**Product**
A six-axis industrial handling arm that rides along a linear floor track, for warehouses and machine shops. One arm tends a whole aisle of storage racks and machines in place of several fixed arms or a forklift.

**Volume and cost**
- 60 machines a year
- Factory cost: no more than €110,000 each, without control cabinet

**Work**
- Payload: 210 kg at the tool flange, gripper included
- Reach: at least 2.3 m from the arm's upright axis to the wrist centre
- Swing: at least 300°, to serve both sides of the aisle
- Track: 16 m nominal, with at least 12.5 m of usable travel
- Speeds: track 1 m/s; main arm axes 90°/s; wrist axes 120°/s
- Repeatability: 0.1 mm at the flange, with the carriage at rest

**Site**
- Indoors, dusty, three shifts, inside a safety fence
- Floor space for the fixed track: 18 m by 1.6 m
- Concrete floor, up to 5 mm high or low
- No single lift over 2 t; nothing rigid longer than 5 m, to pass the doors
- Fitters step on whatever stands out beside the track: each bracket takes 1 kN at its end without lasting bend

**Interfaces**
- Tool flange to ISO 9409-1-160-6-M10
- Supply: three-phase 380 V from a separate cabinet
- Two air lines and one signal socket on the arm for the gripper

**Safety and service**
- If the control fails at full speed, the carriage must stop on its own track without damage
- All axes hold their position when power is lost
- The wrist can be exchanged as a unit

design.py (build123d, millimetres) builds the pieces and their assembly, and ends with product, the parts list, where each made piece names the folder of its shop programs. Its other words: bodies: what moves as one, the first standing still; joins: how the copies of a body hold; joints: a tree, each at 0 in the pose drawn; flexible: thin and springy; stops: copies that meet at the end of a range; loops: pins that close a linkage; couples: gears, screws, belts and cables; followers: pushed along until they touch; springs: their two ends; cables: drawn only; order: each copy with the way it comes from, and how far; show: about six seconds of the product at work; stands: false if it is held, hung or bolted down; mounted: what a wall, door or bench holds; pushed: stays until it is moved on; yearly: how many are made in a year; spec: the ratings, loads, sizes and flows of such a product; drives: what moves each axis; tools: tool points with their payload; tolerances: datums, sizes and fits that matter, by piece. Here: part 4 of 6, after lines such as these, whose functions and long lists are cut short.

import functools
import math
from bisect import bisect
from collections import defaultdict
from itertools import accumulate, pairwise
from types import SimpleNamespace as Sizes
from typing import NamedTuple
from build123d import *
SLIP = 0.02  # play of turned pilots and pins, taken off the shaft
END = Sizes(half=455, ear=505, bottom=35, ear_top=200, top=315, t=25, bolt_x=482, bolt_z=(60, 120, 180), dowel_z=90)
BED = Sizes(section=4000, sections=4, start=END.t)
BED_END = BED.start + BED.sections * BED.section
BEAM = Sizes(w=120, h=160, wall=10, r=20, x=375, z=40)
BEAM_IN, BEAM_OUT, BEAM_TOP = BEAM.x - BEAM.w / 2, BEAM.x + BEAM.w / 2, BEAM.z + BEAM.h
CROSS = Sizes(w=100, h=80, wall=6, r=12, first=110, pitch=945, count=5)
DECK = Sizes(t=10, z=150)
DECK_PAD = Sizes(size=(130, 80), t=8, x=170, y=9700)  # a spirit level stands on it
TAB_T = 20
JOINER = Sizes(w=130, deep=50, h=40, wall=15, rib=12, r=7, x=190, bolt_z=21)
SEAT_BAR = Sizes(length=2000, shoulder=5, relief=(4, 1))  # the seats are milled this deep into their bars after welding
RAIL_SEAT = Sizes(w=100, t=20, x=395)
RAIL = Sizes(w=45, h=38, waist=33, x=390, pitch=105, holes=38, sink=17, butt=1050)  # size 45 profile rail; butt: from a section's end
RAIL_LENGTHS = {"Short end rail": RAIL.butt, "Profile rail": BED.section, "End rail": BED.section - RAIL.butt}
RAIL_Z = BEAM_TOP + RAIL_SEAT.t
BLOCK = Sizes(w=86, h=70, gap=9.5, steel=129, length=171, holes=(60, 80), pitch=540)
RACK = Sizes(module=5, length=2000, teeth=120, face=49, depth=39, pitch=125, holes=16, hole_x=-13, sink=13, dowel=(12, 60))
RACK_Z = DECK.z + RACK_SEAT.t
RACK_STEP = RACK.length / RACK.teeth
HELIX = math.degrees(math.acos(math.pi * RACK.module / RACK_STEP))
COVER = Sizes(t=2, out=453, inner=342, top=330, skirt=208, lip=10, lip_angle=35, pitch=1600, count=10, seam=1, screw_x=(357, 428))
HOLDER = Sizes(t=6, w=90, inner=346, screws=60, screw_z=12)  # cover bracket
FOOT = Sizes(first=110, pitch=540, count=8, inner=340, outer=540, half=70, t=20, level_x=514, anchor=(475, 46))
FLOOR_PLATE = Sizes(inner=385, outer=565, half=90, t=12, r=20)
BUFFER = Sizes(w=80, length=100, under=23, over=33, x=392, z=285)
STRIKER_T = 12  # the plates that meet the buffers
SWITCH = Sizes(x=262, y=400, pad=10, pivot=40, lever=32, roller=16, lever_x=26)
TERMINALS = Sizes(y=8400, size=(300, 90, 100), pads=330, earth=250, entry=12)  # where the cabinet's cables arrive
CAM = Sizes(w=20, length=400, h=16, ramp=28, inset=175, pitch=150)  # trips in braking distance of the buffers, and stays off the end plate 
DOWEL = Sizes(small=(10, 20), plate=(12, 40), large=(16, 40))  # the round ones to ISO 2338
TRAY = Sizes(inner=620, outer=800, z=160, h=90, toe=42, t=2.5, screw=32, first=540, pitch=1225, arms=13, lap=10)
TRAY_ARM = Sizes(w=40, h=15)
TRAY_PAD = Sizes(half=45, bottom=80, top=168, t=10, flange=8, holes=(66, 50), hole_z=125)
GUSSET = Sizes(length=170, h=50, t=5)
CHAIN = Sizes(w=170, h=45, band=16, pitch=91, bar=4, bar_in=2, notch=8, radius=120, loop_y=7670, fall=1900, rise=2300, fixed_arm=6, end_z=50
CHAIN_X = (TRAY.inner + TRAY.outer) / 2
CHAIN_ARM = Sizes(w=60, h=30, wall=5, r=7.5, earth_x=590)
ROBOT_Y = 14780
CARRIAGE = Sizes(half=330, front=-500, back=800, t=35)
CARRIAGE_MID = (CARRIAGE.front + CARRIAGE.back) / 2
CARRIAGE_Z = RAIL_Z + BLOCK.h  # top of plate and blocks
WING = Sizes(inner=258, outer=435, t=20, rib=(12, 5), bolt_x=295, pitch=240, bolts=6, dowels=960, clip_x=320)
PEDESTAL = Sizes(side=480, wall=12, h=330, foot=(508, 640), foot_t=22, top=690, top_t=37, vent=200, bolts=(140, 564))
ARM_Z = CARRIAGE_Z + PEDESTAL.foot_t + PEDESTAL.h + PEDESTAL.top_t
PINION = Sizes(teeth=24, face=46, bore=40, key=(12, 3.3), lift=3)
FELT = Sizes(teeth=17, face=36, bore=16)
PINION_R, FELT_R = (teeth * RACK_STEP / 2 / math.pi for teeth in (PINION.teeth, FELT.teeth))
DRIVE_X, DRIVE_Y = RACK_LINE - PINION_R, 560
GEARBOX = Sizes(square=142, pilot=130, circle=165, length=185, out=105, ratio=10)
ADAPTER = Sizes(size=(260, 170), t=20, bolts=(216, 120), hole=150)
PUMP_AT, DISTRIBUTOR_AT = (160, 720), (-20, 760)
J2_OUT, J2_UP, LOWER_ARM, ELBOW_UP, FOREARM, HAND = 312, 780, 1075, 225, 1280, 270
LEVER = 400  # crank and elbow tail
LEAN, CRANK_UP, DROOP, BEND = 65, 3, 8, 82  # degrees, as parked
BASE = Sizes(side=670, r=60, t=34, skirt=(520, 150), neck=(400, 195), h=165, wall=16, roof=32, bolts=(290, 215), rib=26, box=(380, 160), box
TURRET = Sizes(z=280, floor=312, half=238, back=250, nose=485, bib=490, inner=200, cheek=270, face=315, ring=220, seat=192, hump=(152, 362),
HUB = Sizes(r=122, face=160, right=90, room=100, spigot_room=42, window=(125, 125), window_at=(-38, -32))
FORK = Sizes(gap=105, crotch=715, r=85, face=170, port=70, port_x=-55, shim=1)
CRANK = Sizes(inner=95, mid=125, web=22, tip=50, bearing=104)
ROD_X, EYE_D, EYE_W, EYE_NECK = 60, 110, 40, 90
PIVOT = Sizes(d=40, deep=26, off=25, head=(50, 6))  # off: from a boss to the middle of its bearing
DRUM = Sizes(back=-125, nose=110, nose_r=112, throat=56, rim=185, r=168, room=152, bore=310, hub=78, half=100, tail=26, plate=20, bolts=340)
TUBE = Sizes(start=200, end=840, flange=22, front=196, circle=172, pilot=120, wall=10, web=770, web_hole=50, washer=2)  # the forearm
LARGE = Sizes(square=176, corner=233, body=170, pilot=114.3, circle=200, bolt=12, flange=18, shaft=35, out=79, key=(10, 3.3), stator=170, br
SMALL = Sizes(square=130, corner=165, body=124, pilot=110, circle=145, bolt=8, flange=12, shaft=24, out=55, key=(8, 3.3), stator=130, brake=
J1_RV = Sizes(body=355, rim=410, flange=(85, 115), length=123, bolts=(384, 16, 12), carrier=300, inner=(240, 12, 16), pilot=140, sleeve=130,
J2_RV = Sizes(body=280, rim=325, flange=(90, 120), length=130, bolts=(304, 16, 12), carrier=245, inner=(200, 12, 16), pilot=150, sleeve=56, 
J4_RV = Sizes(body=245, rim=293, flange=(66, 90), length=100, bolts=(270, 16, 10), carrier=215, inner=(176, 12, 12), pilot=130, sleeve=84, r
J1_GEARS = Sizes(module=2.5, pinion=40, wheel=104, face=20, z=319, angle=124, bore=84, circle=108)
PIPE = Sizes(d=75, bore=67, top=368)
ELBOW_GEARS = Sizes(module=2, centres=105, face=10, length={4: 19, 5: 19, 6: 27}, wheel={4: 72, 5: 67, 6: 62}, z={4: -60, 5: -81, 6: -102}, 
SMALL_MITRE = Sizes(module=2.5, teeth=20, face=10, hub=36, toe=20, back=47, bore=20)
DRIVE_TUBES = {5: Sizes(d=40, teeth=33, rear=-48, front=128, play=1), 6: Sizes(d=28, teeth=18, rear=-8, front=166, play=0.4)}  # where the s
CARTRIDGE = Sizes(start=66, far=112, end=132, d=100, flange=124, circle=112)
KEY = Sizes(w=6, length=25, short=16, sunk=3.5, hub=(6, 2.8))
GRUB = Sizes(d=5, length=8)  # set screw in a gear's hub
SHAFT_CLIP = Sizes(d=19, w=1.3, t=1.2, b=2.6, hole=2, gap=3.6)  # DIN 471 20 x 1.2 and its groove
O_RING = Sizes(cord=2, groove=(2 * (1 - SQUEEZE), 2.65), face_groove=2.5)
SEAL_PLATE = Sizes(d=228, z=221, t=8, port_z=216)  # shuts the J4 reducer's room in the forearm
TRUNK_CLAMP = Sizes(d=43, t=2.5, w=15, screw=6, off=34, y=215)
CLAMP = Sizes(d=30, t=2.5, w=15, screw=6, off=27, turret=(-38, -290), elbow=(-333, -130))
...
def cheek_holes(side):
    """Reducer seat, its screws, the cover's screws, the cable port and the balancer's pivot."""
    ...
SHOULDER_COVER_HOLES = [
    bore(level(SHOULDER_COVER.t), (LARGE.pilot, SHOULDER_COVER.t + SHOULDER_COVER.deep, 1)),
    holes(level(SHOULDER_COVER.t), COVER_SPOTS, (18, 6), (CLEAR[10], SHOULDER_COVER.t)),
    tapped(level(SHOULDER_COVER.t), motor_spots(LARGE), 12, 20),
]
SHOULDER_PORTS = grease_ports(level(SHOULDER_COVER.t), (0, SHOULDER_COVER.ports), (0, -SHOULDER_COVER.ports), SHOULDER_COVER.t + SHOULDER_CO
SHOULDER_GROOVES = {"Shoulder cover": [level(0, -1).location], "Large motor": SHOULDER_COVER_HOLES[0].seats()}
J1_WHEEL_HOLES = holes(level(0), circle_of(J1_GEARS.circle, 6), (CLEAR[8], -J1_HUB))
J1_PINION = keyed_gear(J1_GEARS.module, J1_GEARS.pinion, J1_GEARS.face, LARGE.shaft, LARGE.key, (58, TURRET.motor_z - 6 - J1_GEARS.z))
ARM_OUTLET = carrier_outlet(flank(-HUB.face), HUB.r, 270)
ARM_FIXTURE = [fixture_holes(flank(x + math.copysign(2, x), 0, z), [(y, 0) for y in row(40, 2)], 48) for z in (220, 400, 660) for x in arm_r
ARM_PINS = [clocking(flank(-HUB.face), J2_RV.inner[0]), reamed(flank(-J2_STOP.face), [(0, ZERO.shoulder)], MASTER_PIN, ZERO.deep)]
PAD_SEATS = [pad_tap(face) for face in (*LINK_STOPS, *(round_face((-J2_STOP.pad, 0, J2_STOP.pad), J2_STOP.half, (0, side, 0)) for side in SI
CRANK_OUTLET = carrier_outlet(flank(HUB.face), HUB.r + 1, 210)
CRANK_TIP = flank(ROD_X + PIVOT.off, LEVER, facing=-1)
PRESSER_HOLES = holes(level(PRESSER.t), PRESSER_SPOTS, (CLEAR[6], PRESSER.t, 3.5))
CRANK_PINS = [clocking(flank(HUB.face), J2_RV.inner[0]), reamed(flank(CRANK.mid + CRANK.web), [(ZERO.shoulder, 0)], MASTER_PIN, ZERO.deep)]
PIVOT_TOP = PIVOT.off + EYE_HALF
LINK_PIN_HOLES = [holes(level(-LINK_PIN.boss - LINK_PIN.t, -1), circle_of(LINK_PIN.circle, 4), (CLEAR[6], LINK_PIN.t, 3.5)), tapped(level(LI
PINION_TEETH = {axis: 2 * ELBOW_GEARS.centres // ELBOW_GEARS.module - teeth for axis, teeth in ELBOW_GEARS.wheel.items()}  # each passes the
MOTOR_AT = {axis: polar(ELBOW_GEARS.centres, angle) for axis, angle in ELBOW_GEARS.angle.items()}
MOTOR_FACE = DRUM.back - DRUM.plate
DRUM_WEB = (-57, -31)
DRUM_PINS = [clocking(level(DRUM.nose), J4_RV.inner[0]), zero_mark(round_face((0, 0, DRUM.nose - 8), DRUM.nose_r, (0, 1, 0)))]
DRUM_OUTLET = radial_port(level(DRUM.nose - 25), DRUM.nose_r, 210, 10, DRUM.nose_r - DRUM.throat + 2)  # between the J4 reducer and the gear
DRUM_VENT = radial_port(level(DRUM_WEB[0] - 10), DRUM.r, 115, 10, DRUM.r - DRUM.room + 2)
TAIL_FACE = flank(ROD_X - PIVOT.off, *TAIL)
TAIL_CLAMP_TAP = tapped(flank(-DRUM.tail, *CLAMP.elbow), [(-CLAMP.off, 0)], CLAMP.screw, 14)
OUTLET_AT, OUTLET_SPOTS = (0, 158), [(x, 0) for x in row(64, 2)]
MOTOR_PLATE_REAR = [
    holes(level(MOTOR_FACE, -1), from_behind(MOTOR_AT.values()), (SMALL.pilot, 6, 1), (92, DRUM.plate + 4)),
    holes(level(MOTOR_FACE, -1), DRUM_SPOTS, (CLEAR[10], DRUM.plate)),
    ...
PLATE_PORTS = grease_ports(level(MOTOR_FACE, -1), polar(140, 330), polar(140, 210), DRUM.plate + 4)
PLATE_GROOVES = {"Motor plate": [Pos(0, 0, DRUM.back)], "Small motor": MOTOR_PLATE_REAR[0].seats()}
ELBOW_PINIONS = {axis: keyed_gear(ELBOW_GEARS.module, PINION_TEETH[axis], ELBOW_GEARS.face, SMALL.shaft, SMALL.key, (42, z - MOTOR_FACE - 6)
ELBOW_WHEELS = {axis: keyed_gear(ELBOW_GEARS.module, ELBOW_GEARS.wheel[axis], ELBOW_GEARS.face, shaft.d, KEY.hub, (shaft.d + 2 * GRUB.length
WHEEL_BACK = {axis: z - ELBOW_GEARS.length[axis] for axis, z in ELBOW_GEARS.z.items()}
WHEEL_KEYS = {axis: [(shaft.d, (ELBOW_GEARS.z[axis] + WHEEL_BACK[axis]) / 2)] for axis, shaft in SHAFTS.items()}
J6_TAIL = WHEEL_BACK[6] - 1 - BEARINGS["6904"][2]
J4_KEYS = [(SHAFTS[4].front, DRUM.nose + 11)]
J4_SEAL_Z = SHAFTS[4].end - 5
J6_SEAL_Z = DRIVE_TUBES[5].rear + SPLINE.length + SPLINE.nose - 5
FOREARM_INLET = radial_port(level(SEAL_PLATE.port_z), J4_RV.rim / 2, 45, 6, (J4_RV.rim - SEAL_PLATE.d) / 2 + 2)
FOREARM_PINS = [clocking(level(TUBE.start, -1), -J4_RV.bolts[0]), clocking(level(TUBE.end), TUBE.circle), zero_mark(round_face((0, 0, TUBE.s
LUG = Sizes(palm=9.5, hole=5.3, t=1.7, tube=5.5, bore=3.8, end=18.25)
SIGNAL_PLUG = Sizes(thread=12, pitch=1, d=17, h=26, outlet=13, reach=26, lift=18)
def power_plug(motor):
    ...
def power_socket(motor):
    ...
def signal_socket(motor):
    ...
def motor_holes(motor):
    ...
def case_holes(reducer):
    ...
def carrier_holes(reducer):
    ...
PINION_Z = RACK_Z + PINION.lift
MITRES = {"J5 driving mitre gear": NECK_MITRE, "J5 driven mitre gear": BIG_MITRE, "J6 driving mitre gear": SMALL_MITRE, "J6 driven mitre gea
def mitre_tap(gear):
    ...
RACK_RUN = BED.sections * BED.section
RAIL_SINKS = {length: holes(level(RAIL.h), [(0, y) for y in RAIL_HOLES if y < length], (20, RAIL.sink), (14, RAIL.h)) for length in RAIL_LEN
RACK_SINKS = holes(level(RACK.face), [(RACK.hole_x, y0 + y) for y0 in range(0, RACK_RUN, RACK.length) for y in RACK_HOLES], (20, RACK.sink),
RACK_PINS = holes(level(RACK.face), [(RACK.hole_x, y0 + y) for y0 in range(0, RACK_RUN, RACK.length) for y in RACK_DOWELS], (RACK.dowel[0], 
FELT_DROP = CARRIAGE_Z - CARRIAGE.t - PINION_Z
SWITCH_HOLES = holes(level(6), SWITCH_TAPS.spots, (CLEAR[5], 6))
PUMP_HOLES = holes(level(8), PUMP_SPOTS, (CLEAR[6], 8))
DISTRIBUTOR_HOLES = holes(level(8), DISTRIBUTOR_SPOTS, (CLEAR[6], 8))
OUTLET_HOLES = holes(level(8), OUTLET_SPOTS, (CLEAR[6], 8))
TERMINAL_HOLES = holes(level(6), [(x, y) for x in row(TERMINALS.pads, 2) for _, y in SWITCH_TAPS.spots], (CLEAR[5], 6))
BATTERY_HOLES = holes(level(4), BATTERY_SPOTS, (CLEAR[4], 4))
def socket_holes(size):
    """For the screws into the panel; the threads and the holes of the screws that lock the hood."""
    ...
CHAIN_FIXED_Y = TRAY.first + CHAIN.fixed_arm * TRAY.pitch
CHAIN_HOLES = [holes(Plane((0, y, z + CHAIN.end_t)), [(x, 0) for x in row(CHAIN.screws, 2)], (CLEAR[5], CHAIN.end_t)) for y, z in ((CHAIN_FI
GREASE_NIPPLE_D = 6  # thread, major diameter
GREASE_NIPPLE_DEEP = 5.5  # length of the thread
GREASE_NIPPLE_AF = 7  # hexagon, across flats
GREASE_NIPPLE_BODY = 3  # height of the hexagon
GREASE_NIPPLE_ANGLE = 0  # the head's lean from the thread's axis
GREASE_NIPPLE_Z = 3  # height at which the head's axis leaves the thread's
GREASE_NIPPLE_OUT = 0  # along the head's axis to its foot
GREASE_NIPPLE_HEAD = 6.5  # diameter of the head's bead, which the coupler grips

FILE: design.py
def make_grease_nipple_nipple():
    lean = math.radians(GREASE_NIPPLE_ANGLE)
    along = (math.sin(lean), 0, math.cos(lean))
    with BuildPart() as nipple:
        Cylinder(GREASE_NIPPLE_D / 2, GREASE_NIPPLE_DEEP, align=(Align.CENTER, Align.CENTER, Align.MAX))
        chamfer(nipple.edges().group_by(Axis.Z)[0], 0.6)
        with BuildSketch():
            RegularPolygon(GREASE_NIPPLE_AF / 2, 6, major_radius=False, rotation=30)  # a flat faces +x
        extrude(amount=GREASE_NIPPLE_BODY)
        with BuildSketch(Plane(origin=(0, 0, GREASE_NIPPLE_Z), x_dir=(along[2], 0, -along[0]), z_dir=(0, -1, 0))):  # half the head
            f = GREASE_NIPPLE_OUT
            Polygon((0, 0), (3, 0), (3, f), (2.45, f + 1.4), (2.45, f + 2.8), (GREASE_NIPPLE_HEAD / 2, f + 3.8), (GREASE_NIPPLE_HEAD / 2, f + 4.9), (1.6, f + 7.5), (0, f + 7.5), align=None)
        revolve(axis=Axis((0, 0, GREASE_NIPPLE_Z), along))
        with Locations(Plane(origin=(0, 0, GREASE_NIPPLE_Z), x_dir=(along[2], 0, -along[0]), z_dir=along).offset(GREASE_NIPPLE_OUT + 7.5)):
            Cylinder(1, 1, mode=Mode.SUBTRACT)
            with Locations((0, 0, -0.9)):
                Sphere(0.9)  # the ball that closes it
        with Locations((0, 0, -GREASE_NIPPLE_DEEP)):
            Cylinder(1.25, GREASE_NIPPLE_DEEP + GREASE_NIPPLE_Z, align=(Align.CENTER, Align.CENTER, Align.MIN), mode=Mode.SUBTRACT)
    return nipple.part


PARALLEL_KEY_B = 6  # width
PARALLEL_KEY_H = 6  # height
PARALLEL_KEY_CHAMFER = 0.3  # chamfer of the long edges


def make_parallel_key_key(length):
    with BuildPart() as key:
        with BuildSketch():
            SlotOverall(length, PARALLEL_KEY_B)
        extrude(amount=PARALLEL_KEY_H)
        chamfer(key.faces().sort_by(Axis.Z)[0].edges() + key.faces().sort_by(Axis.Z)[-1].edges(), PARALLEL_KEY_CHAMFER)
    return key.part


NEEDLE_BEARING_BORE = 20  # shaft diameter, inside the needles
NEEDLE_BEARING_OD = 26  # outside diameter, once pressed in
NEEDLE_BEARING_L = 16  # width
NEEDLE_BEARING_NEEDLE = 2  # needle diameter
NEEDLE_BEARING_N = 26  # needles
NEEDLE_BEARING_WALL = 1.0  # cup wall


def make_needle_bearing_cup():
    with BuildPart() as cup:
        Cylinder(NEEDLE_BEARING_OD / 2, NEEDLE_BEARING_L)
        fillet(cup.edges().filter_by(GeomType.CIRCLE), 0.8 * NEEDLE_BEARING_WALL)  # drawn and rolled over
        Cylinder(NEEDLE_BEARING_OD / 2 - NEEDLE_BEARING_WALL, NEEDLE_BEARING_L - 2 * NEEDLE_BEARING_WALL, mode=Mode.SUBTRACT)
        Cylinder(NEEDLE_BEARING_BORE / 2 + 0.2 * NEEDLE_BEARING_NEEDLE, NEEDLE_BEARING_L, mode=Mode.SUBTRACT)  # the lips keep the cage in
    return Pos(0, 0, NEEDLE_BEARING_L / 2) * cup.part


def make_needle_bearing_needles():
    middle, room = (NEEDLE_BEARING_BORE + NEEDLE_BEARING_NEEDLE) / 2, NEEDLE_BEARING_L - 2 * NEEDLE_BEARING_WALL
    with BuildPart() as needles:
        Cylinder(middle + 0.25 * NEEDLE_BEARING_NEEDLE, room - 0.2)  # the cage
        Cylinder(middle - 0.2 * NEEDLE_BEARING_NEEDLE, room, mode=Mode.SUBTRACT)
        with PolarLocations(middle, NEEDLE_BEARING_N):
            Cylinder(NEEDLE_BEARING_NEEDLE / 2 - 0.01, room - 0.4 * NEEDLE_BEARING_NEEDLE - 0.6)
    return Pos(0, 0, NEEDLE_BEARING_L / 2) * needles.part


TAPER_ROLLER_BEARING_BORE = 50  # bore
TAPER_ROLLER_BEARING_OD = 90  # outside diameter
TAPER_ROLLER_BEARING_T = 24.75  # width in all, back to back
TAPER_ROLLER_BEARING_B = 23  # width of the inner ring
TAPER_ROLLER_BEARING_CW = 19  # width of the outer ring
TAPER_ROLLER_BEARING_RI = 1.5  # inner ring: corner radius at the back, smallest
TAPER_ROLLER_BEARING_RO = 1.5  # outer ring: corner radius at the back, smallest
TAPER_ROLLER_BEARING_ROLLER = 9.4  # roller diameter, middle
TAPER_ROLLER_BEARING_N = 20  # rollers
TAPER_ROLLER_BEARING_ANGLE = 15.996  # outer raceway from the axis
TAPER_ROLLER_BEARING_LEAN = 14.12  # roller axis from the shaft's axis
TAPER_ROLLER_BEARING_APEX = -126.58  # height where the cones meet
TAPER_ROLLER_BEARING_S = 143.474  # from there to the roller's middle


def make_taper_roller_bearing_outer_ring():
    slope = math.tan(math.radians(TAPER_ROLLER_BEARING_ANGLE))
    with BuildPart() as ring:
        Cylinder(TAPER_ROLLER_BEARING_OD / 2, TAPER_ROLLER_BEARING_CW, align=(Align.CENTER, Align.CENTER, Align.MIN))
        fillet(ring.edges().filter_by(GeomType.CIRCLE).sort_by(Axis.Z)[0], TAPER_ROLLER_BEARING_RO)
        Cone(0.04 - TAPER_ROLLER_BEARING_APEX * slope, 0.04 + (TAPER_ROLLER_BEARING_CW - TAPER_ROLLER_BEARING_APEX) * slope, TAPER_ROLLER_BEARING_CW, align=(Align.CENTER, Align.CENTER, Align.MIN), mode=Mode.SUBTRACT)
    return ring.part


def make_taper_roller_bearing_inner_ring():
    half = math.radians(TAPER_ROLLER_BEARING_ANGLE - TAPER_ROLLER_BEARING_LEAN)  # the roller's own taper
    slope = math.tan(math.radians(TAPER_ROLLER_BEARING_LEAN) - half)
    long = 0.68 * TAPER_ROLLER_BEARING_B
    low, high = TAPER_ROLLER_BEARING_T - 0.87 * TAPER_ROLLER_BEARING_B, TAPER_ROLLER_BEARING_T - 0.19 * TAPER_ROLLER_BEARING_B  # the raceway lies between two ribs
    r_low, r_high = (low - TAPER_ROLLER_BEARING_APEX) * slope + 0.05, (high - TAPER_ROLLER_BEARING_APEX) * slope + 0.05
    cage = (TAPER_ROLLER_BEARING_BORE + TAPER_ROLLER_BEARING_OD) / 4 + 0.2 * TAPER_ROLLER_BEARING_ROLLER
    flare = 0.41 * TAPER_ROLLER_BEARING_B * math.tan(math.radians(TAPER_ROLLER_BEARING_LEAN))
    with BuildPart() as ring:
        with Locations((0, 0, (low + high) / 2)):
            Cone(cage - flare, cage + flare, 0.82 * TAPER_ROLLER_BEARING_B)
            Cone(cage - flare - 0.12 * TAPER_ROLLER_BEARING_ROLLER, cage + flare - 0.12 * TAPER_ROLLER_BEARING_ROLLER, 0.82 * TAPER_ROLLER_BEARING_B, mode=Mode.SUBTRACT)
        with Locations(*[Rot(0, 0, 360 * k / TAPER_ROLLER_BEARING_N) * Pos(0, 0, TAPER_ROLLER_BEARING_APEX) * Rot(0, TAPER_ROLLER_BEARING_LEAN, 0) * Pos(0, 0, TAPER_ROLLER_BEARING_S) for k in range(TAPER_ROLLER_BEARING_N)]):
            Cone((TAPER_ROLLER_BEARING_S - long / 2) * math.tan(half), (TAPER_ROLLER_BEARING_S + long / 2) * math.tan(half), long)
        with BuildSketch(Plane.XZ):
            Polygon((TAPER_ROLLER_BEARING_BORE / 2, TAPER_ROLLER_BEARING_T - TAPER_ROLLER_BEARING_B), (r_low + 0.12 * TAPER_ROLLER_BEARING_ROLLER, TAPER_ROLLER_BEARING_T - TAPER_ROLLER_BEARING_B), (r_low + 0.12 * TAPER_ROLLER_BEARING_ROLLER, low), (r_low, low), (r_high, high),
                    (r_high + 0.35 * TAPER_ROLLER_BEARING_ROLLER, high), (r_high + 0.35 * TAPER_ROLLER_BEARING_ROLLER, TAPER_ROLLER_BEARING_T), (TAPER_ROLLER_BEARING_BORE / 2, TAPER_ROLLER_BEARING_T), align=None)
        revolve(axis=Axis.Z)
        fillet(ring.edges().filter_by(GeomType.CIRCLE).group_by(Axis.Z)[-1].sort_by(SortBy.RADIUS)[0], TAPER_ROLLER_BEARING_RI)
    return ring.part


# ======== Where each copy sits, in the order of assembly ========

UP, DOWN, AWAY, NEAR, RIGHT = Vector(0, 0, 1), Vector(0, 0, -1), Vector(0, 1, 0), Vector(0, -1, 0), Vector(1, 0, 0)
FLIP, UPRIGHT = Rot(180, 0, 0), Plane.XZ.location
AT, BODIES, JOINS = defaultdict(list), defaultdict(list), []


def point(frame, *xyz):
    return (frame * Pos(*xyz)).position


def way(frame, x=0.0, y=0.0, z=1.0):
    return (point(frame, x, y, z) - frame.position).normalized()


def spin(angle):
    return Rot(0, 0, angle)


def meshed(toward, turned_by, teeth, mate):
    """How far a gear is turned that meshes with another in the direction toward."""
    return toward + 180 - 180 / mate + (toward - turned_by) * teeth / mate


def join(kind, copies, others):
    JOINS.extend([copy, others[k % len(others)], kind] for k, copy in enumerate(copies))


class Stage:
    """A unit that is put together by itself."""

    def __init__(self, name):
        self.name, self.steps = name, []

    def unit(self, parts, comes=None, travel=150, **words):
        """Puts (piece, body, place) copies in as one step; unless told, they come along the first one's z."""
        copies = []
        for piece, body, place in parts:
            AT[piece].append(place)
            copies.append(f"{piece}-{len(AT[piece])}")
            BODIES[body].append(copies[-1])
        self.steps.append({"put": copies, **(words or {"from": comes or way(parts[0][2]), "travel": travel})})
        return copies

    def fit(self, piece, body, places, comes=None, travel=150, **words):
        return self.unit([(piece, body, place) for place in (places if isinstance(places, list) else [places])], comes, travel, **words)

    def screws(self, piece, body, frames, pattern, lift=0.0, travel=80):
        return self.fit(piece, body, [frame * seat for frame in (frames if isinstance(frames, list) else [frames]) for seat in pattern.seats(lift)], travel=travel)

    def halves(self, piece, body, places, out, aside):
        """Fasteners that come in from both sides, and then go home along their axis."""
        middle = sum(place.position.dot(aside) for place in places) / len(places)
        for side in SIDES:
            self.fit(piece, body, [place for place in places if (place.position.dot(aside) - middle) * side > 0], path=[out, aside * side])

    def take(self, stage, comes=None, travel=0, **words):
        straight = {"from": comes, "travel": travel} if travel else {}
        self.steps += [{"group": stage.name, "steps": stage.steps}, {"put": ["@" + stage.name], **straight, **words}]

    def bearing(self, name, place, inner, outer, comes=None, travel=150):
        rings = self.unit([(f"Bearing {name} inner", inner, place), (f"Bearing {name} outer", outer, place)], comes, travel)
        return rings[:1], rings[1:]

    def motor(self, size, place, body, rotor, turn=None):
        parts = [(f"{size} motor {part}", body, place) for part in ("stator", "brake", "encoder")]
        copies = self.unit([*parts, (f"{size} motor rotor", rotor, turn or place)], travel=200)
        return copies[0], copies[3]

    def reducer(self, axis, place, case, carrier, shaft, comes=None, turn=0.0):
        """Case, carrier and input, with the O-rings that come on the case and in the face of an open carrier."""
        parts = [("case", case, place), ("carrier", carrier, place), ("input", shaft, place * spin(turn)), ("O-ring", case, place), *[("face O-ring", carrier, place)] * (axis != "J6")]
        return self.unit([(f"{axis} reducer {part}", body, at) for part, body, at in parts], comes, 250)[2:3]

    def keys(self, body, frame, shaft, keys, **words):
        """Keys are tapped into P9 keyways, which are drawn at their nominal width."""
        join("press", self.fit("Parallel key" if key_length(keys[0][0]) == KEY.length else "Short parallel key", body, [frame * flank(d / 2 - KEY.sunk, 0, z).location * spin(90) for d, z in keys], travel=20, **words), shaft)

    def gear(self, piece, body, place, tap, shaft, comes):
        """A keyed gear with the set screw in its hub."""
        join("press", self.fit(piece, body, place, comes), shaft)
        self.hub_screw(body, place, tap)

    def pinion(self, piece, body, place, tap, comes):
        """It slides onto a motor's shaft; the key drives it, and the set screw holds it."""
        self.fit(piece, body, place, comes)
        self.hub_screw(body, place, tap, SLIP)

    def hub_screw(self, body, place, tap, play=0.0):
        self.screws("Hub screw", body, place, tap, 1 - tap.steps[0][1] + GRUB.length - play / 2, 15)

    def circlip(self, piece, body, place, holder, travel=40):
        join("snap", self.fit(piece, body, place, travel=travel), holder)

    def o_rings(self, body, frame, grooves):
        for name, seats in grooves.items():
            self.fit(f"{name} O-ring", body, [frame * seat * Pos(0, 0, O_RING.cord / 2 - O_RING.groove[0]) for seat in seats], travel=40)

    def plugs(self, body, frame, patterns, casting, sunk=11):
        for pattern in patterns:
            join("press", self.screws("Sealing plug", body, frame, pattern, -sunk, 30), casting)

    def dowels(self, size, body, frames, pattern, holder, sunk=0.0):
        """Dowels are pressed half their length into the holder; sunk: how far its face lies under the pattern's."""
        join("press", self.screws("Dowel {}x{}".format(*size), body, frames, pattern, -sunk - size[1] / 2, 60), holder)

    def dowel_pair(self, size, body, frame, pattern, holder):
        """A round dowel, and a diamond one with its lands square to the line between them."""
        (x0, y0), (x1, y1) = pattern.spots
        turn = spin(math.degrees(math.atan2(y1 - y0, x1 - x0)))
        for kind, seat in zip(("Dowel", "Diamond dowel"), pattern.seats(-size[1] / 2)):
            join("press", self.fit("{} {}x{}".format(kind, *size), body, frame * seat * turn, travel=60), holder)

    def greased(self, body, frame, ports):
        for piece, port in zip(("Grease nipple", "Drain plug"), ports):
            self.screws(piece, body, frame, port, travel=30)

    def clamps(self, piece, screw, size, body, frames, pattern, turn=0):
        self.fit(piece, body, [frame * seat * spin(turn) * Pos(-size.off, 0, 0) for frame in frames for seat in pattern.seats()], travel=40)
        self.screws(screw, body, frames, pattern, 2 * size.t, 40)

    def earth(self, body, seat):
        self.fit("Earth lug", body, seat, travel=30)
        self.fit("Earth screw", body, seat * Pos(0, 0, LUG.t), travel=30)

    def link_pin(self, body, seat, casting):
        join("press", self.fit("Link pin", body, seat, -way(seat), 115), casting)
        self.screws("Link flange screw", body, seat, LINK_PIN_HOLES[0], travel=30)

    def pivot(self, seat, body):
        self.fit("Pivot pin", body, seat, travel=70)
        self.fit("Pivot screw", body, seat * Pos(0, 0, PIVOT_TOP + PIVOT.head[1]), travel=95)


site = Stage("site")
PLUGS = {}


def plug_in(axis, motor, place, body, *turns):
    """Screws the two angle plugs on a motor, their outlets turned so far from the socket's x."""
    seats = [place * socket(motor).location * spin(turn) for socket, turn in zip((power_socket, signal_socket), turns)]
    site.fit("Large power plug" if motor is LARGE else "Power plug", body, seats[0], travel=15)
    site.fit("Encoder plug", body, seats[1], travel=15)
    PLUGS[axis] = [[body, point(seat, plug.reach, 0, plug.lift), way(seat, -1, 0, 0)] for seat, plug in zip(seats, (power_plug(motor), SIGNAL_PLUG))]


def limit_switch(end):
    place = SWITCHES[end] * Pos(0, 0, SWITCH.pad)
    site.unit([("Limit switch", "bed", place), ("Limit switch lever", f"{end} lever", place)])
    site.screws("Switch screw", "bed", place, SWITCH_HOLES)


def beside(side, y, length=0.0, z=0.0):
    """A place for a piece drawn on the right of the bed; on the left it is turned round."""
    return Pos(0, y, z) if side > 0 else Pos(0, y + length, z) * spin(180)


# ---- The bed ----
SECTION_Y = [BED.start + k * BED.section for k in range(BED.sections)]
FEET = {(y0, side): [beside(side, y0 + FOOT.first + k * FOOT.pitch) for k in range(FOOT.count)] for y0 in SECTION_Y for side in SIDES}
ALL_FEET = [foot for feet in FEET.values() for foot in feet]
BED_ENDS = {"near": Pos(0, BED.start, 0), "far": Pos(0, BED_END, 0) * spin(180)}
TRAY_Y = [TRAY.first + k * TRAY.pitch for k in range(TRAY.arms)]
DECK_TOP = DECK.z + DECK.t
SWITCHES = {"near": Pos(SWITCH.x, SWITCH.y, DECK_TOP), "far": Pos(SWITCH.x, BED_END + BED.start - SWITCH.y, DECK_TOP)}
TERMINALS_AT = flank(BEAM_OUT + SWITCH.pad, TERMINALS.y, BEAM.z + BEAM.h / 2).location
SEAT_BARS = {-1: ("Plain rail seat", "Mirrored plain rail seat"), 1: ("Rail seat", "Mirrored rail seat")}
MOUNTED = site.fit("Floor plate", "bed", ALL_FEET)
spines = []
for number, y0 in enumerate(SECTION_Y, 1):
    section, y1, near_tabs = Stage(f"bed section {number}"), y0 + BED.section, []
    members = section.fit("Cross member", "bed", [Pos(BEAM_IN, y0 + CROSS.first + k * CROSS.pitch, DECK.z - CROSS.h) * spin(90) for k in range(CROSS.count)])
    spine = [section.fit("Rack seat", "bed", Pos(0, y0 + y, DECK.z))[0] for y in RACK_STARTS]
    spines += spine
    join("weld", members[:3], spine[:1])  # MIG fillet welds throughout; each section is stress relieved before its seats are cut
    join("weld", members[2:], spine[1:])
    for side in SIDES:
        outward = RIGHT * side
        beam = section.fit("Side beam", "bed", beside(side, y0, BED.section, BEAM.z) * Pos(BEAM.x, 0, 0), outward)
        seat = [section.fit(name, "bed", beside(side, y0, BED.section, BEAM_TOP) * Pos(RAIL_SEAT.x, y, 0))[0] for name, y in zip(SEAT_BARS[side], (0, SEAT_BAR.length))]
        deck = section.fit("Deck panel", "bed", Pos(side * (BEAM_IN - DECK_W / 2), y0, DECK.z))
        tabs = section.fit("Corner tab", "bed", [beside(side, y, TAB_T) * Pos(0, TAB_T, 0) * UPRIGHT for y in (y0, y1 - TAB_T)], outward)
        lugs = section.fit("Foot lug", "bed", [foot * Pos(0, 0, BEAM.z - FOOT.t) for foot in FEET[y0, side]], DOWN)
        join("weld", members + seat + deck + tabs + lugs, beam)
        join("weld", spine, deck)
        near_tabs += tabs[:1]
        ends = [Pos(side * JOINER.x, y, DECK_TOP) * spin(turn) for y, turn in ((y0, 0), (y1, 180)) if BED.start < y < BED_END]
        join("weld", section.fit("Joining bracket", "bed", ends), deck)
    join("weld", section.fit("Tray pad", "bed", [flank(BEAM_OUT, y).location for y in TRAY_Y if y0 < y < y1]), beam)
    for pad in SWITCHES.values():
        if y0 < pad.position.Y < y1:
            join("weld", section.fit("Switch pad", "bed", pad), deck)
    if y0 < DECK_PAD.y < y1:
        join("weld", section.fit("Deck pad", "bed", Pos(DECK_PAD.x, DECK_PAD.y, DECK_TOP)), deck)
    if y0 < TERMINALS.y < y1:
        join("weld", section.fit("Switch pad", "bed", [TERMINALS_AT * Pos(x, 0, -SWITCH.pad) for x in (*row(TERMINALS.pads, 2), TERMINALS.earth)]), beam)
    for hole in {1: LEAD_HOLES[:1], 3: LEAD_HOLES[1:2], 4: LEAD_HOLES[2:3]}.get(number, ()):
        join("press", section.screws("Beam grommet", "bed", Pos(BEAM.x, y0, BEAM.z), hole, travel=20), beam)
    site.take(section, UP, 400)
    if number > 1:
        site.dowels(DOWEL.large, "bed", [beside(side, y0) * UPRIGHT for side in SIDES], TAB_DOWEL, near_tabs, TAB_T)  # reamed at the works with the seats in line
        tabs = [Pos(side * END.bolt_x, y0, z) * UPRIGHT for side in SIDES for z in END.bolt_z]
        site.fit("Bed bolt", "bed", [place * Pos(0, 0, TAB_T) for place in tabs], travel=70)
        site.fit("Bed nut", "bed", [place * Pos(0, 0, -TAB_T) * FLIP for place in tabs], travel=40)
        bays = [Pos(side * JOINER.x + x, y0, DECK_TOP + JOINER.bolt_z) * UPRIGHT for side in SIDES for x in JOINER_BAYS]
        site.fit("Joining bolt", "bed", [place * Pos(0, 0, JOINER.wall) for place in bays], travel=60)
        site.fit("Joining nut", "bed", [place * Pos(0, 0, -JOINER.wall) * FLIP for place in bays], travel=40)
site.fit("Levelling nut", "bed", [foot * Pos(FOOT.level_x, 0, BEAM.z) for foot in ALL_FEET])
site.fit("Levelling screw", "bed", [foot * Pos(FOOT.level_x, 0, FLOOR_PLATE.t + 60) for foot in ALL_FEET])
site.fit("Foot shim", "bed", [foot * Pos(0, 0, FLOOR_PLATE.t) for foot in ALL_FEET], AWAY, 180)
MOUNTED = MOUNTED + site.fit("Anchor", "bed", [foot * Pos(spot) for foot in ALL_FEET for spot in ANCHOR_SPOTS])
# The right rail is pushed against its shoulders. The left one has 1 of room each way on its screws, and is set to within 0.03 by a gauge that runs on the right one.
for side in reversed(SIDES):
    butts = [beside(side, BED.start, RACK_RUN, RAIL_Z) * Pos(RAIL.x, RAIL.butt + k * BED.section, 0) for k in range(BED.sections)]
    for (name, length), rails in zip(RAIL_LENGTHS.items(), ([butts[0] * spin(180)], butts[:-1], butts[-1:])):
        for rail in rails:
            site.fit(name, "bed", rail, UP, 80)
        site.screws("Rail screw", "bed", rails, RAIL_SINKS[length], -RAIL.sink, 60)
racks = [Pos(0, y0 + y, RACK_Z) for y0 in SECTION_Y for y in RACK_STARTS]
site.fit("Rack set", "bed", racks[0])
site.screws("Rack screw", "bed", racks[0], RACK_SINKS, -RACK.sink)
site.dowels(RACK.dowel, "bed", racks[0], RACK_PINS, [bar for bar in spines for _ in RACK_DOWELS], RACK.face - 10)
ribs = [rack * Pos(0, 0, SEAT_BAR.shoulder) for rack in racks]
site.fit("Rack cover", "bed", ribs)
site.screws("Cover screw", "bed", ribs, RIB_HOLES)
limit_switch("far")

# ---- The carriage with its drive ----
CAR = Pos(0, ROBOT_Y, CARRIAGE_Z)
wings = [beside(side, ROBOT_Y + CARRIAGE_MID, z=CARRIAGE_Z) for side in SIDES]
carriage = Stage("carriage")
table = carriage.fit("Carriage plate", "carriage", CAR * Pos(0, 0, -CARRIAGE.t))
for number, wing in enumerate(wings, 1):
    bracket = Stage(f"side bracket {number}")
    bar = bracket.fit("Side bracket", "carriage", wing)
    join("weld", bracket.fit("Striker", "carriage", [wing * Pos(BUFFER.x, y, BUFFER.z - CARRIAGE_Z) * UPRIGHT for y in (-WING_HALF, WING_HALF + STRIKER_T)], UP), bar)
    carriage.take(bracket, UP, 150)
carriage.clamps("Oil tube clip", "Switch screw", TUBE_CLIP, "carriage", wings, WING_CLIP_TAPS, 90)
carriage.screws("Side bracket screw", "carriage", wings, WING_HOLES)
carriage.fit("Guide block", "carriage", [wing * Pos(RAIL.x, y, -BLOCK.h) for wing in wings for y in BLOCK_Y], DOWN)
carriage.screws("Block screw", "carriage", wings, WING_BLOCK_HOLES)
carriage.dowels(DOWEL.plate, "carriage", wings, WING_DOWELS, table, WING.t)  # drilled and reamed through bracket and plate together, with the blocks on a pair of setting rails
carriage.dowel_pair(DOWEL.plate, "carriage", CAR * Pos(0, 0, -CARRIAGE.t), CARRIAGE_DOWELS, table)
cams = [CAR * flank(CAM_X - CAM.w / 2, y, -CARRIAGE.t).location for y in CAM_Y]
carriage.fit("Trip cam", "carriage", cams, DOWN)
carriage.screws("Cam screw", "carriage", cams, CAM_HOLES)
PINION_AT, FELT_AT = Pos(DRIVE_X, ROBOT_Y + DRIVE_Y, PINION_Z), Pos(DRIVE_X, ROBOT_Y + FELT_Y, PINION_Z)
GAP_Y = BED.start + (PINION.lift - RACK.face / 2) * math.tan(math.radians(HELIX))
PINION_TURN = math.degrees((GAP_Y - ROBOT_Y - DRIVE_Y) % RACK_STEP / PINION_R)
carriage.unit([("Felt pinion axle", "carriage", FELT_AT * Pos(0, 0, FELT_DROP)), ("Felt pinion", "felt", FELT_AT * spin(meshed(90, PINION_TURN, PINION.teeth, FELT.teeth)))], DOWN)
site.take(carriage, NEAR, BED_END)
limit_switch("near")
drive, GEARBOX_AT = Stage("track drive"), CAR * Pos(DRIVE_X, DRIVE_Y, ADAPTER.t)
TRACK_MOTOR_AT = GEARBOX_AT * Pos(0, 0, GEARBOX.length)
gearbox = drive.unit([("Gearbox case", "carriage", GEARBOX_AT), ("Gearbox output", "pinion", GEARBOX_AT * spin(PINION_TURN)), ("Gearbox input", "track rotor", GEARBOX_AT)])
adapter = CAR * Pos(DRIVE_X, DRIVE_Y, 0)
drive.fit("Gearbox flange", "carriage", adapter, DOWN)
drive.screws("Gearbox screw", "carriage", adapter, ADAPTER_SINKS, -11)
join("press", drive.fit("Track pinion", "pinion", PINION_AT * spin(PINION_TURN), DOWN), gearbox[1:2])
drive.fit("Pinion washer", "pinion", PINION_AT * FLIP)
drive.fit("Pinion screw", "pinion", PINION_AT * FLIP * Pos(0, 0, 3))
MOTORS = {"track": drive.motor("Large", TRACK_MOTOR_AT, "carriage", "track rotor")}
drive.screws("Large motor screw", "carriage", TRACK_MOTOR_AT, motor_holes(LARGE))
site.take(drive, UP, 200, lead=360 * PINION.face / TRACK_PINION.twist, at=PINION_AT.position)  # the helical teeth screw into mesh
site.screws("Gearbox flange washer", "carriage", adapter, ADAPTER_HOLES)
site.screws("Gearbox flange screw", "carriage", adapter, ADAPTER_HOLES, 2.5)
PUMP, DISTRIBUTOR = CAR * Pos(PUMP_AT), CAR * Pos(DISTRIBUTOR_AT)
site.unit([("Oil pump", "carriage", PUMP), ("Oil tank", "carriage", PUMP)])
site.fit("Oil distributor", "carriage", DISTRIBUTOR)
site.screws("Unit screw", "carriage", PUMP, PUMP_HOLES)
site.screws("Unit screw", "carriage", DISTRIBUTOR, DISTRIBUTOR_HOLES)

# ---- End plates, covers and tray ----
for name, end in BED_ENDS.items():
    stop = Stage(f"{name} end stop")
    stop.fit("End plate", "bed", end * UPRIGHT)
    stop.fit("Buffer", "bed", [end * Pos(side * BUFFER.x, 0, BUFFER.z) for side in SIDES], way(end, 0, 1, 0))
    stop.screws("Buffer screw", "bed", end * UPRIGHT, BUFFER_HOLES)
    site.take(stop, way(end, 0, -1, 0), 200)
    site.halves("Bed nut", "bed", [end * UPRIGHT * seat * FLIP for seat in END_HOLES.seats(-END.t - TAB_T)], way(end, 0, 1, 0) * 2, RIGHT * 150)
    site.screws("Bed bolt", "bed", end * UPRIGHT, END_HOLES)
for number, y in enumerate(TRAY_Y, 1):
    bracket, root = Stage(f"tray arm {number}"), flank(BEAM_OUT + TRAY_PAD.t, y).location
    flange = bracket.fit("Tray flange", "bed", root)
    tube = bracket.fit("Tray arm", "bed", Pos(TRAY_ROOT, y, TRAY.z - TRAY_ARM.h) * spin(-90), RIGHT)
    gusset = bracket.fit("Gusset", "bed", Pos(TRAY_ROOT, y + GUSSET.t / 2, TRAY.z - TRAY_ARM.h) * UPRIGHT, DOWN)
    join("weld", tube + gusset, flange)
    join("weld", gusset, tube)
    site.take(bracket, UP, 300)
site.screws("Tray arm screw", "bed", [flank(BEAM_OUT, y).location for y in TRAY_Y], PAD_TAPS, TRAY_PAD.flange, 30)
for side in SIDES:
    holders = [beside(side, y - HOLDER.w / 2, HOLDER.w) for y in range(BED.start, BED_END, COVER.pitch // 2)[1:]]
    site.fit("Cover bracket", "bed", holders, UP)
    site.screws("Cover bracket screw", "bed", holders, HOLDER_SINKS, travel=30)
site.fit("Terminal box", "bed", TERMINALS_AT, UP, 300)
site.screws("Switch screw", "bed", TERMINALS_AT, TERMINAL_HOLES)
EARTH = {"bed": TERMINALS_AT * Pos(TERMINALS.earth, SWITCH_TAPS.spots[0][1], 0) * spin(90), "carriage": Pos(CHAIN_ARM.earth_x, ROBOT_Y, CHAIN.end_z) * spin(90)}
site.earth("bed", EARTH["bed"])
for y in TRAY_Y[:-1:2]:
    sides = [Pos(TRAY.inner, y, TRAY.z), Pos(TRAY.outer, y + 2 * TRAY.pitch, TRAY.z) * spin(180)]
    site.fit("Tray side", "bed", sides)
    if y < CHAIN_FIXED_Y:
        site.screws("Cover screw", "bed", sides, TRAY_HOLES)
    else:
        site.fit("Glide rail", "bed", sides)
        site.screws("Glide rail screw", "bed", sides, GLIDE_HOLES)

for side, name in zip(SIDES, ("Left rail cover", "Right rail cover")):  # as seen from the end they are laid from
    covers = [end * Pos(0, k * COVER.pitch, 0) for end in BED_ENDS.values() for k in range(COVER.count // 2)]
    site.fit(name, "bed", covers)
    site.screws("Cover screw", "bed", covers, COVER_HOLES[side])

# ---- Pedestal and chain ----
pedestal = Stage("pedestal")
foot = pedestal.fit("Pedestal foot", "carriage", CAR)
walls = [pedestal.fit("Pedestal wall", "carriage", CAR * spin(turn) * Pos(0, PEDESTAL.wall - PEDESTAL.side / 2, PEDESTAL.foot_t) * UPRIGHT, UP, 400)[0] for turn in (90, 180, 270, 0)]
top = pedestal.fit("Pedestal top", "carriage", CAR * Pos(0, 0, PEDESTAL.foot_t + PEDESTAL.h))
root = Pos(PEDESTAL.side / 2, ROBOT_Y, CHAIN.end_z - CHAIN_ARM.h)
tube = pedestal.fit("Chain arm", "carriage", root * spin(-90), RIGHT)
gusset = pedestal.fit("Gusset", "carriage", [face * Pos(0, GUSSET.t / 2, 0) * UPRIGHT for face in (root, root * Pos(0, 0, CHAIN_ARM.h) * FLIP)], NEAR, 300)
for copies, others in ((walls, foot), (walls, top), (walls, walls[1:] + walls[:1]), (tube + gusset, walls[:1]), (gusset, tube)):
    join("weld", copies, others)
site.take(pedestal, UP, 600)
site.screws("Pedestal screw", "carriage", CAR, PEDESTAL_HOLES)
site.dowel_pair(DOWEL.large, "carriage", Pos(0, ROBOT_Y, ARM_Z - PEDESTAL.top_t), TOP_DOWELS, top)
CHAIN_AT = Pos(CHAIN_X, 0, 0)
site.unit([("Energy chain fixed run", "bed", CHAIN_AT), ("Energy chain moving run", "carriage", CHAIN_AT)], travel=400)
site.fit("Chain screw", "bed", [CHAIN_AT * seat for seat in CHAIN_HOLES[0].seats()], path=[UP * 110, RIGHT * 200])
site.screws("Chain screw", "carriage", CHAIN_AT, CHAIN_HOLES[1])
site.earth("carriage", EARTH["carriage"])

# ---- The arm's frames ----
ARM = Pos(0, ROBOT_Y, ARM_Z)
SHOULDER = ARM * Pos(0, -J2_OUT, J2_UP)
LOWER, CRANK_AT = SHOULDER * Rot(-LEAN, 0, 0), SHOULDER * Rot(CRANK_UP, 0, 0)
LINK = CRANK_AT * Pos(ROD_X, LEVER, 0) * Rot(-LEAN - CRANK_UP, 0, 0) * flank(0).location
ELBOW = LOWER * Pos(0, 0, LOWER_ARM)
FORE = ELBOW * Rot(LEAN + DROOP + 90, 0, 0) * Pos(0, ELBOW_UP, 0)
CUFF = FORE * Pos(0, 0, FOREARM)
HAND_AT = CUFF * Rot(BEND, 0, 0)

# ---- Turret and base ----
robot, J1_AT = Stage("arm"), ARM * Pos(0, 0, BASE.h)
turret = robot.fit("Turret", "turret", ARM)
join("press", robot.fit("Pipe seal", "turret", ARM * Pos(0, 0, TURRET.cavity[1]), DOWN), turret)
robot.plugs("turret", ARM, CHEEK_FIXTURE.values(), turret)
robot.greased("turret", ARM, TURRET_PORTS)
robot.dowels(DOWEL.small, "turret", ARM, TURRET_PINS[0], turret)
robot.clamps("Harness clamp", "Unit screw", CLAMP, "turret", [ARM], TURRET_CLAMP_TAP)
for axis, tap in LEAD_CLAMP_TAPS.items():
    robot.clamps("Lead clamp", "Unit screw", LEAD_CLAMP, "turret", [ARM], tap, LEAD_CLAMP.at[axis][2])
for side in SIDES:
    join("press", robot.screws("Cheek grommet", "turret", ARM, cheek_holes(side)[3], travel=40), turret)
swing = Stage("J1 reducer")
swing.reducer("J1", J1_AT, "turret", "carriage", "centre gear")
swing.fit("Centre gear", "centre gear", ARM * Pos(0, 0, J1_GEARS.z))
swing.screws("Centre gear screw", "centre gear", ARM * Pos(0, 0, J1_GEARS.z), J1_WHEEL_HOLES)
robot.take(swing, DOWN, 250)
robot.screws("J1 case screw", "turret", J1_AT, case_holes(J1_RV))
footing = Stage("base")
base = footing.fit("Base", "carriage", ARM)
pipe = footing.fit("Cable pipe", "carriage", ARM)
join("press", pipe, base)
footing.screws("Hose union", "carriage", ARM, BASE_UNIONS, travel=30)
footing.screws("Grease outlet", "carriage", ARM, BASE_SPOUTS, travel=30)
footing.clamps("Trunk clamp", "Unit screw", TRUNK_CLAMP, "carriage", [ARM], BASE_CLAMP_TAP)
footing.plugs("carriage", ARM, [BASE_FIXTURE], base)
footing.dowels(DOWEL.small, "carriage", ARM, BASE_PINS[0], base)
robot.take(footing, DOWN, 300)
robot.screws("J1 carrier screw", "carriage", ARM, BASE_UNDER, -2)
for mouth in (level(BASE_ROOF, -1), level(PIPE.top)):
    join("glue", robot.fit("Pipe liner", "carriage", ARM * mouth.location), pipe)
J1_MOTOR = ARM * Pos(*J1_MOTOR_AT, TURRET.motor_z)
drive, turn = Stage("J1 motor"), spin(meshed(J1_GEARS.angle, 0, J1_GEARS.wheel, J1_GEARS.pinion))
MOTORS["J1"] = drive.motor("Large", J1_MOTOR * spin(90), "turret", "J1 rotor", J1_MOTOR * turn)
drive.pinion("J1 pinion", "J1 rotor", ARM * Pos(*J1_MOTOR_AT, J1_GEARS.z) * turn, *J1_PINION.taps, DOWN)
robot.o_rings("turret", ARM, TURRET_GROOVES)
robot.take(drive, UP, 150)
robot.screws("Large motor screw", "turret", J1_MOTOR, motor_holes(LARGE))
panel, PANEL_AT = Stage("panel"), ARM * PANEL_FACE.location
PANEL_OUT = PANEL_AT * Pos(0, 0, PANEL.t)
SOCKETS, BATTERY = [PANEL_OUT * place for _, place in PANEL_SOCKETS], PANEL_OUT * Pos(PANEL.battery_x, 0, 0)
BOARD_AT = PANEL_AT * Pos(PANEL.battery_x, 0, -BOARD.stand) * FLIP
panel.fit("Connector panel", "carriage", PANEL_AT)
CONNECTORS = [("Motor panel" if size is POWER_SOCKET else "Panel", size, socket) for (size, _), socket in zip(PANEL_SOCKETS, SOCKETS)]
for name, size, socket in CONNECTORS:
    panel.fit(f"{name} socket", "carriage", socket)
    panel.screws("Socket screw", "carriage", socket, socket_holes(size)[0])
panel.fit("Battery case", "carriage", BATTERY)
panel.screws("Socket screw", "carriage", BATTERY, BATTERY_HOLES)
panel.fit("Signal socket", "carriage", PANEL_OUT * Pos(PANEL.round_at))
panel.fit("Air union", "carriage", [PANEL_OUT * Pos(spot) for spot in PANEL.air])
panel.fit("Bulkhead nut", "carriage", [PANEL_AT * Pos(spot) * FLIP for spot in (PANEL.round_at, *PANEL.air)])
panel.fit("Standoff", "carriage", [BOARD_AT * Pos(x, y, -BOARD.stand) for x, y in corners(*BOARD.holes)])
panel.fit("Battery board", "carriage", BOARD_AT)
panel.fit("Board screw", "carriage", [BOARD_AT * Pos(x, y, BOARD.t) for x, y in corners(*BOARD.holes)])
robot.take(panel, AWAY, 100)
robot.screws("Panel screw", "carriage", ARM, BASE_PANEL_TAPS, PANEL.t)

# ---- Shoulder ----
links = Stage("lower arm and crank")
lower_arm = links.fit("Lower arm", "lower arm", LOWER)
links.plugs("lower arm", LOWER, ARM_FIXTURE, lower_arm, 4)
links.dowels(DOWEL.small, "lower arm", LOWER, ARM_PINS[0], lower_arm)
links.screws("Drain plug", "lower arm", LOWER, ARM_OUTLET[1], travel=30)
for seat in PAD_SEATS:
    links.screws("Stop pad", "lower arm", LOWER, seat, travel=20)
join("press", links.fit("Fork grommet", "lower arm", LOWER * Pos(FORK.port_x, 0, FORK.crotch), travel=60), lower_arm)
lever, presser = Stage("crank"), CRANK_AT * flank(CRANK.bearing, facing=-1).location
crank = lever.fit("Crank", "crank", CRANK_AT)
lever.dowels(DOWEL.small, "crank", CRANK_AT, CRANK_PINS[0], crank)
lever.screws("Drain plug", "crank", CRANK_AT, CRANK_OUTLET[1], travel=30)
inner, _ = lever.bearing("RB12025", LOWER * flank(CRANK.bearing).location, "lower arm", "crank", -RIGHT)
lever.fit("Presser ring", "crank", presser)
lever.screws("Presser screw", "crank", presser, PRESSER_HOLES)
links.take(lever, RIGHT, 150)
join("glue", inner, lower_arm)  # the one-piece inner ring has 1 of end room; the compound sets once both reducers are bolted
robot.take(links, UP, 600)
SHOULDER_MOTORS = {}
for side, axis, frame, link in ((-1, "J2", LOWER, "lower arm"), (1, "J3", CRANK_AT, "crank")):
    seat, cover = flank(side * HUB.face).location, SHOULDER * flank(side * TURRET.face).location
    parts = [("case", "turret", SHOULDER), ("carrier", link, frame), ("input", f"{axis} rotor", SHOULDER), ("O-ring", "turret", SHOULDER), ("face O-ring", link, frame)]
    robot.unit([(f"Shoulder reducer {part}", body, place * seat) for part, body, place in parts], travel=200)
    robot.screws("Shoulder case screw", "turret", SHOULDER * seat, case_holes(J2_RV))
    robot.screws("Shoulder carrier screw", link, frame * seat, carrier_holes(J2_RV), -17, 180)
    lid = Stage(f"{axis} cover")
    lid.fit("Shoulder cover", "turret", cover)
    lid.o_rings("turret", cover, SHOULDER_GROOVES)
    lid.greased("turret", cover, SHOULDER_PORTS)
    robot.take(lid, RIGHT * side, 100)
    robot.screws("Shoulder cover screw", "turret", cover, SHOULDER_COVER_HOLES[1], -6)
    face = cover * Pos(0, 0, SHOULDER_COVER.t)
    SHOULDER_MOTORS[axis] = face * spin(-90)
    MOTORS[axis] = robot.motor("Large", SHOULDER_MOTORS[axis], "turret", f"{axis} rotor", face)  # its keyed shaft slides into the reducer's input
    robot.screws("Large motor screw", "turret", face, motor_holes(LARGE))


# ---- Elbow gearbox ----
def elbow_wheel(stage, axis):
    stage.keys(f"J{axis} shaft", SHAFT_AT[axis], SHAFT[axis], WHEEL_KEYS[axis])
    stage.gear(f"J{axis} wheel", f"J{axis} shaft", SHAFT_AT[axis] * Pos(0, 0, ELBOW_GEARS.z[axis]) * FLIP, *ELBOW_WHEELS[axis].taps, SHAFT[axis], -FORWARD)


upper, FORWARD = Stage("upper arm"), way(FORE)
J4_AT = FORE * Pos(0, 0, DRUM.nose)
SHAFT_TURN = {4: 0, 5: 90, 6: 90 + 180 / SMALL_MITRE.teeth}
SHAFT_AT = {axis: FORE * spin(turn) for axis, turn in SHAFT_TURN.items()}
LINK_SEATS = {"crank": CRANK_AT * CRANK_TIP.location, "elbow": FORE * TAIL_FACE.location}
elbow = upper.fit("Elbow housing", "elbow", FORE)
upper.link_pin("elbow", LINK_SEATS["elbow"], elbow)
for side in SIDES:
    place = ELBOW * flank(side * (TAPER.back - TAPER.width)).location
    if side > 0:
        upper.fit("Elbow spacer", "lower arm", ELBOW * flank(0).location)
    join("press", upper.unit([("Elbow bearing cup", "elbow", place), ("Elbow bearing cone", "lower arm", place)])[:1], elbow)
    join("press", upper.fit("Elbow seal", "elbow", ELBOW * flank(side * (TAPER.back + 1)).location), elbow)
upper.dowels(DOWEL.small, "elbow", FORE, DRUM_PINS[0], elbow)
upper.screws("Drain plug", "elbow", FORE, DRUM_OUTLET, travel=30)
upper.screws("Relief valve", "elbow", FORE, DRUM_VENT, travel=30)
sleeve = upper.reducer("J4", J4_AT, "forearm", "elbow", "J4 shaft")
upper.screws("J4 carrier screw", "elbow", J4_AT, carrier_holes(J4_RV), -13, 130)
tube_unit = Stage("J4 tube")
SHAFT = {4: tube_unit.fit("J4 tube", "J4 shaft", SHAFT_AT[4])}
inner, outer = tube_unit.bearing("6012", FORE * Pos(0, 0, DRUM_WEB[0] + 2), "J4 shaft", "elbow", travel=250)
join("press", inner + sleeve, SHAFT[4])
tube_unit.keys("J4 shaft", SHAFT_AT[4], SHAFT[4], J4_KEYS)
join("press", tube_unit.fit("J5 tube seal", "J4 shaft", FORE * Pos(0, 0, J4_SEAL_Z)), SHAFT[4])
elbow_wheel(tube_unit, 4)
upper.take(tube_unit, -FORWARD, 300)
sleeve_unit = Stage("forearm")
forearm = sleeve_unit.fit("Forearm", "forearm", FORE)
for seat in FOREARM_PINS[:2]:
    sleeve_unit.dowels(DOWEL.small, "forearm", FORE, seat, forearm)
sleeve_unit.screws("Grease nipple", "forearm", FORE, FOREARM_INLET, travel=30)
bulkhead = sleeve_unit.fit("Seal plate", "forearm", FORE, -FORWARD)
join("glue", bulkhead, forearm)  # the compound seals its rim, and the grease presses it on its shoulder
join("press", sleeve_unit.fit("J5 tube seal", "forearm", FORE * Pos(0, 0, SEAL_PLATE.z + 1), -FORWARD), bulkhead)
upper.take(sleeve_unit, FORWARD, 150)
# Screws on and in cast aluminium get less than their class's torque: M10 45 N m (27 kN, 125 MPa under the washer), M8 28 N m (20 kN), M12 90 N m (45 kN).
# Their threads, two diameters long, strip at 1.7 times that or more.
upper.screws("Forearm washer", "forearm", J4_AT, case_holes(J4_RV), TUBE.flange)
upper.screws("Forearm screw", "forearm", J4_AT, case_holes(J4_RV), TUBE.flange + TUBE.washer)
lines = {axis: Stage(f"J{axis} drive line") for axis in DRIVE_TUBES}
for (axis, line), name in zip(lines.items(), ("J5 tube", "J6 shaft")):
    SHAFT[axis] = line.fit(f"J{axis} wheel shaft", f"J{axis} shaft", SHAFT_AT[axis])
    if axis == 5:
        join("press", line.fit("J6 shaft seal", "J5 shaft", FORE * Pos(0, 0, J6_SEAL_Z)), SHAFT[5])
        inner, outer = line.bearing("6807", FORE * Pos(0, 0, WHEEL_BACK[4]), "J5 shaft", "J4 shaft", -FORWARD)
        join("press", inner, SHAFT[5])
        join("glue", outer, SHAFT[4])  # it slides in after the J4 wheel is pressed on; retaining compound keeps it from creeping
    join("glue", line.fit(name, f"J{axis} shaft", SHAFT_AT[axis]), SHAFT[axis])  # retaining compound in the rear spline; the front one slides in grease
lines[5].take(lines[6], FORWARD, 1100)
lines[5].fit("J5 shim ring", "J5 shaft", FORE * Pos(0, 0, WHEEL_BACK[4]) * FLIP)
upper.take(lines[5], -FORWARD, 1100)
elbow_wheel(upper, 5)  # the tubes are backed through the open forearm for these presses
upper.circlip("Shaft circlip", "J6 shaft", FORE * Pos(0, 0, ELBOW_GEARS.z[6] + SHAFT_CLIP.t) * FLIP, SHAFT[6])
elbow_wheel(upper, 6)
upper.fit("J6 shim ring", "J6 shaft", FORE * Pos(0, 0, WHEEL_BACK[6]) * FLIP)  # picked for the line's end play
inner, _ = upper.bearing("6904", FORE * Pos(0, 0, J6_TAIL), "J6 shaft", "elbow", -FORWARD)  # the motor plate slides over its outer ring
join("press", inner, SHAFT[6])
lid = Stage("motor plate")
lid.fit("Motor plate", "elbow", FORE)
lid.o_rings("elbow", FORE, PLATE_GROOVES)
lid.greased("elbow", FORE, PLATE_PORTS)
upper.take(lid, -FORWARD, 60)
upper.screws("Motor plate screw", "elbow", FORE, MOTOR_PLATE_REAR[1])
upper.clamps("Harness clamp", "Unit screw", CLAMP, "elbow", [FORE], TAIL_CLAMP_TAP, 180)
OUTLET = FORE * Pos(*OUTLET_AT, MOTOR_FACE) * FLIP
upper.fit("User outlet", "elbow", OUTLET)
upper.screws("Unit screw", "elbow", OUTLET, OUTLET_HOLES)
WRIST_MOTORS = {}
for axis, angle in ELBOW_GEARS.angle.items():
    name, place = f"J{axis}", FORE * Pos(*MOTOR_AT[axis], MOTOR_FACE)
    drive, turn = Stage(f"{name} motor"), spin(meshed(angle, SHAFT_TURN[axis], ELBOW_GEARS.wheel[axis], PINION_TEETH[axis])) * FLIP
    WRIST_MOTORS[name] = place * spin(angle - 90 * (axis == 4)) * FLIP  # the lowest one has its plugs at the side
    MOTORS[name] = drive.motor("Small", WRIST_MOTORS[name], "elbow", f"{name} rotor", place * turn)
    drive.pinion(f"{name} pinion", f"{name} rotor", FORE * Pos(*MOTOR_AT[axis], ELBOW_GEARS.z[axis]) * turn, *ELBOW_PINIONS[axis].taps, FORWARD)
    upper.take(drive, -FORWARD, 100)
    upper.screws("Small motor screw", "elbow", WRIST_MOTORS[name], motor_holes(SMALL))


# ---- Wrist ----
def cross_drive(name, frame, holder, shaft, keys, mitre):
    """A shaft on two bearings in its holder; its collar takes the thrust of the mitre gear on its inner end."""
    unit, turned_frame = Stage(name + " unit"), frame * spin(90)
    unit.fit(holder, "forearm", frame)
    near, _ = unit.bearing("6004", frame * Pos(0, 0, CARTRIDGE.start), name, "forearm", -way(frame))
    spindle = unit.fit(shaft, name, turned_frame, -way(frame))
    far, _ = unit.bearing("6004", frame * Pos(0, 0, CARTRIDGE.far), name, "forearm")
    join("press", near + far, spindle)
    unit.fit("Gear spacer", name, frame)
    unit.keys(name, turned_frame, spindle, keys[:1])
    unit.keys(name, turned_frame, spindle, keys[1:], path=[way(turned_frame, 1, 0, 0) * KEY.w, way(frame) * 40])
    unit.gear(mitre, name, turned_frame, mitre_tap(MITRES[mitre]), spindle, -way(frame))
    return unit, spindle
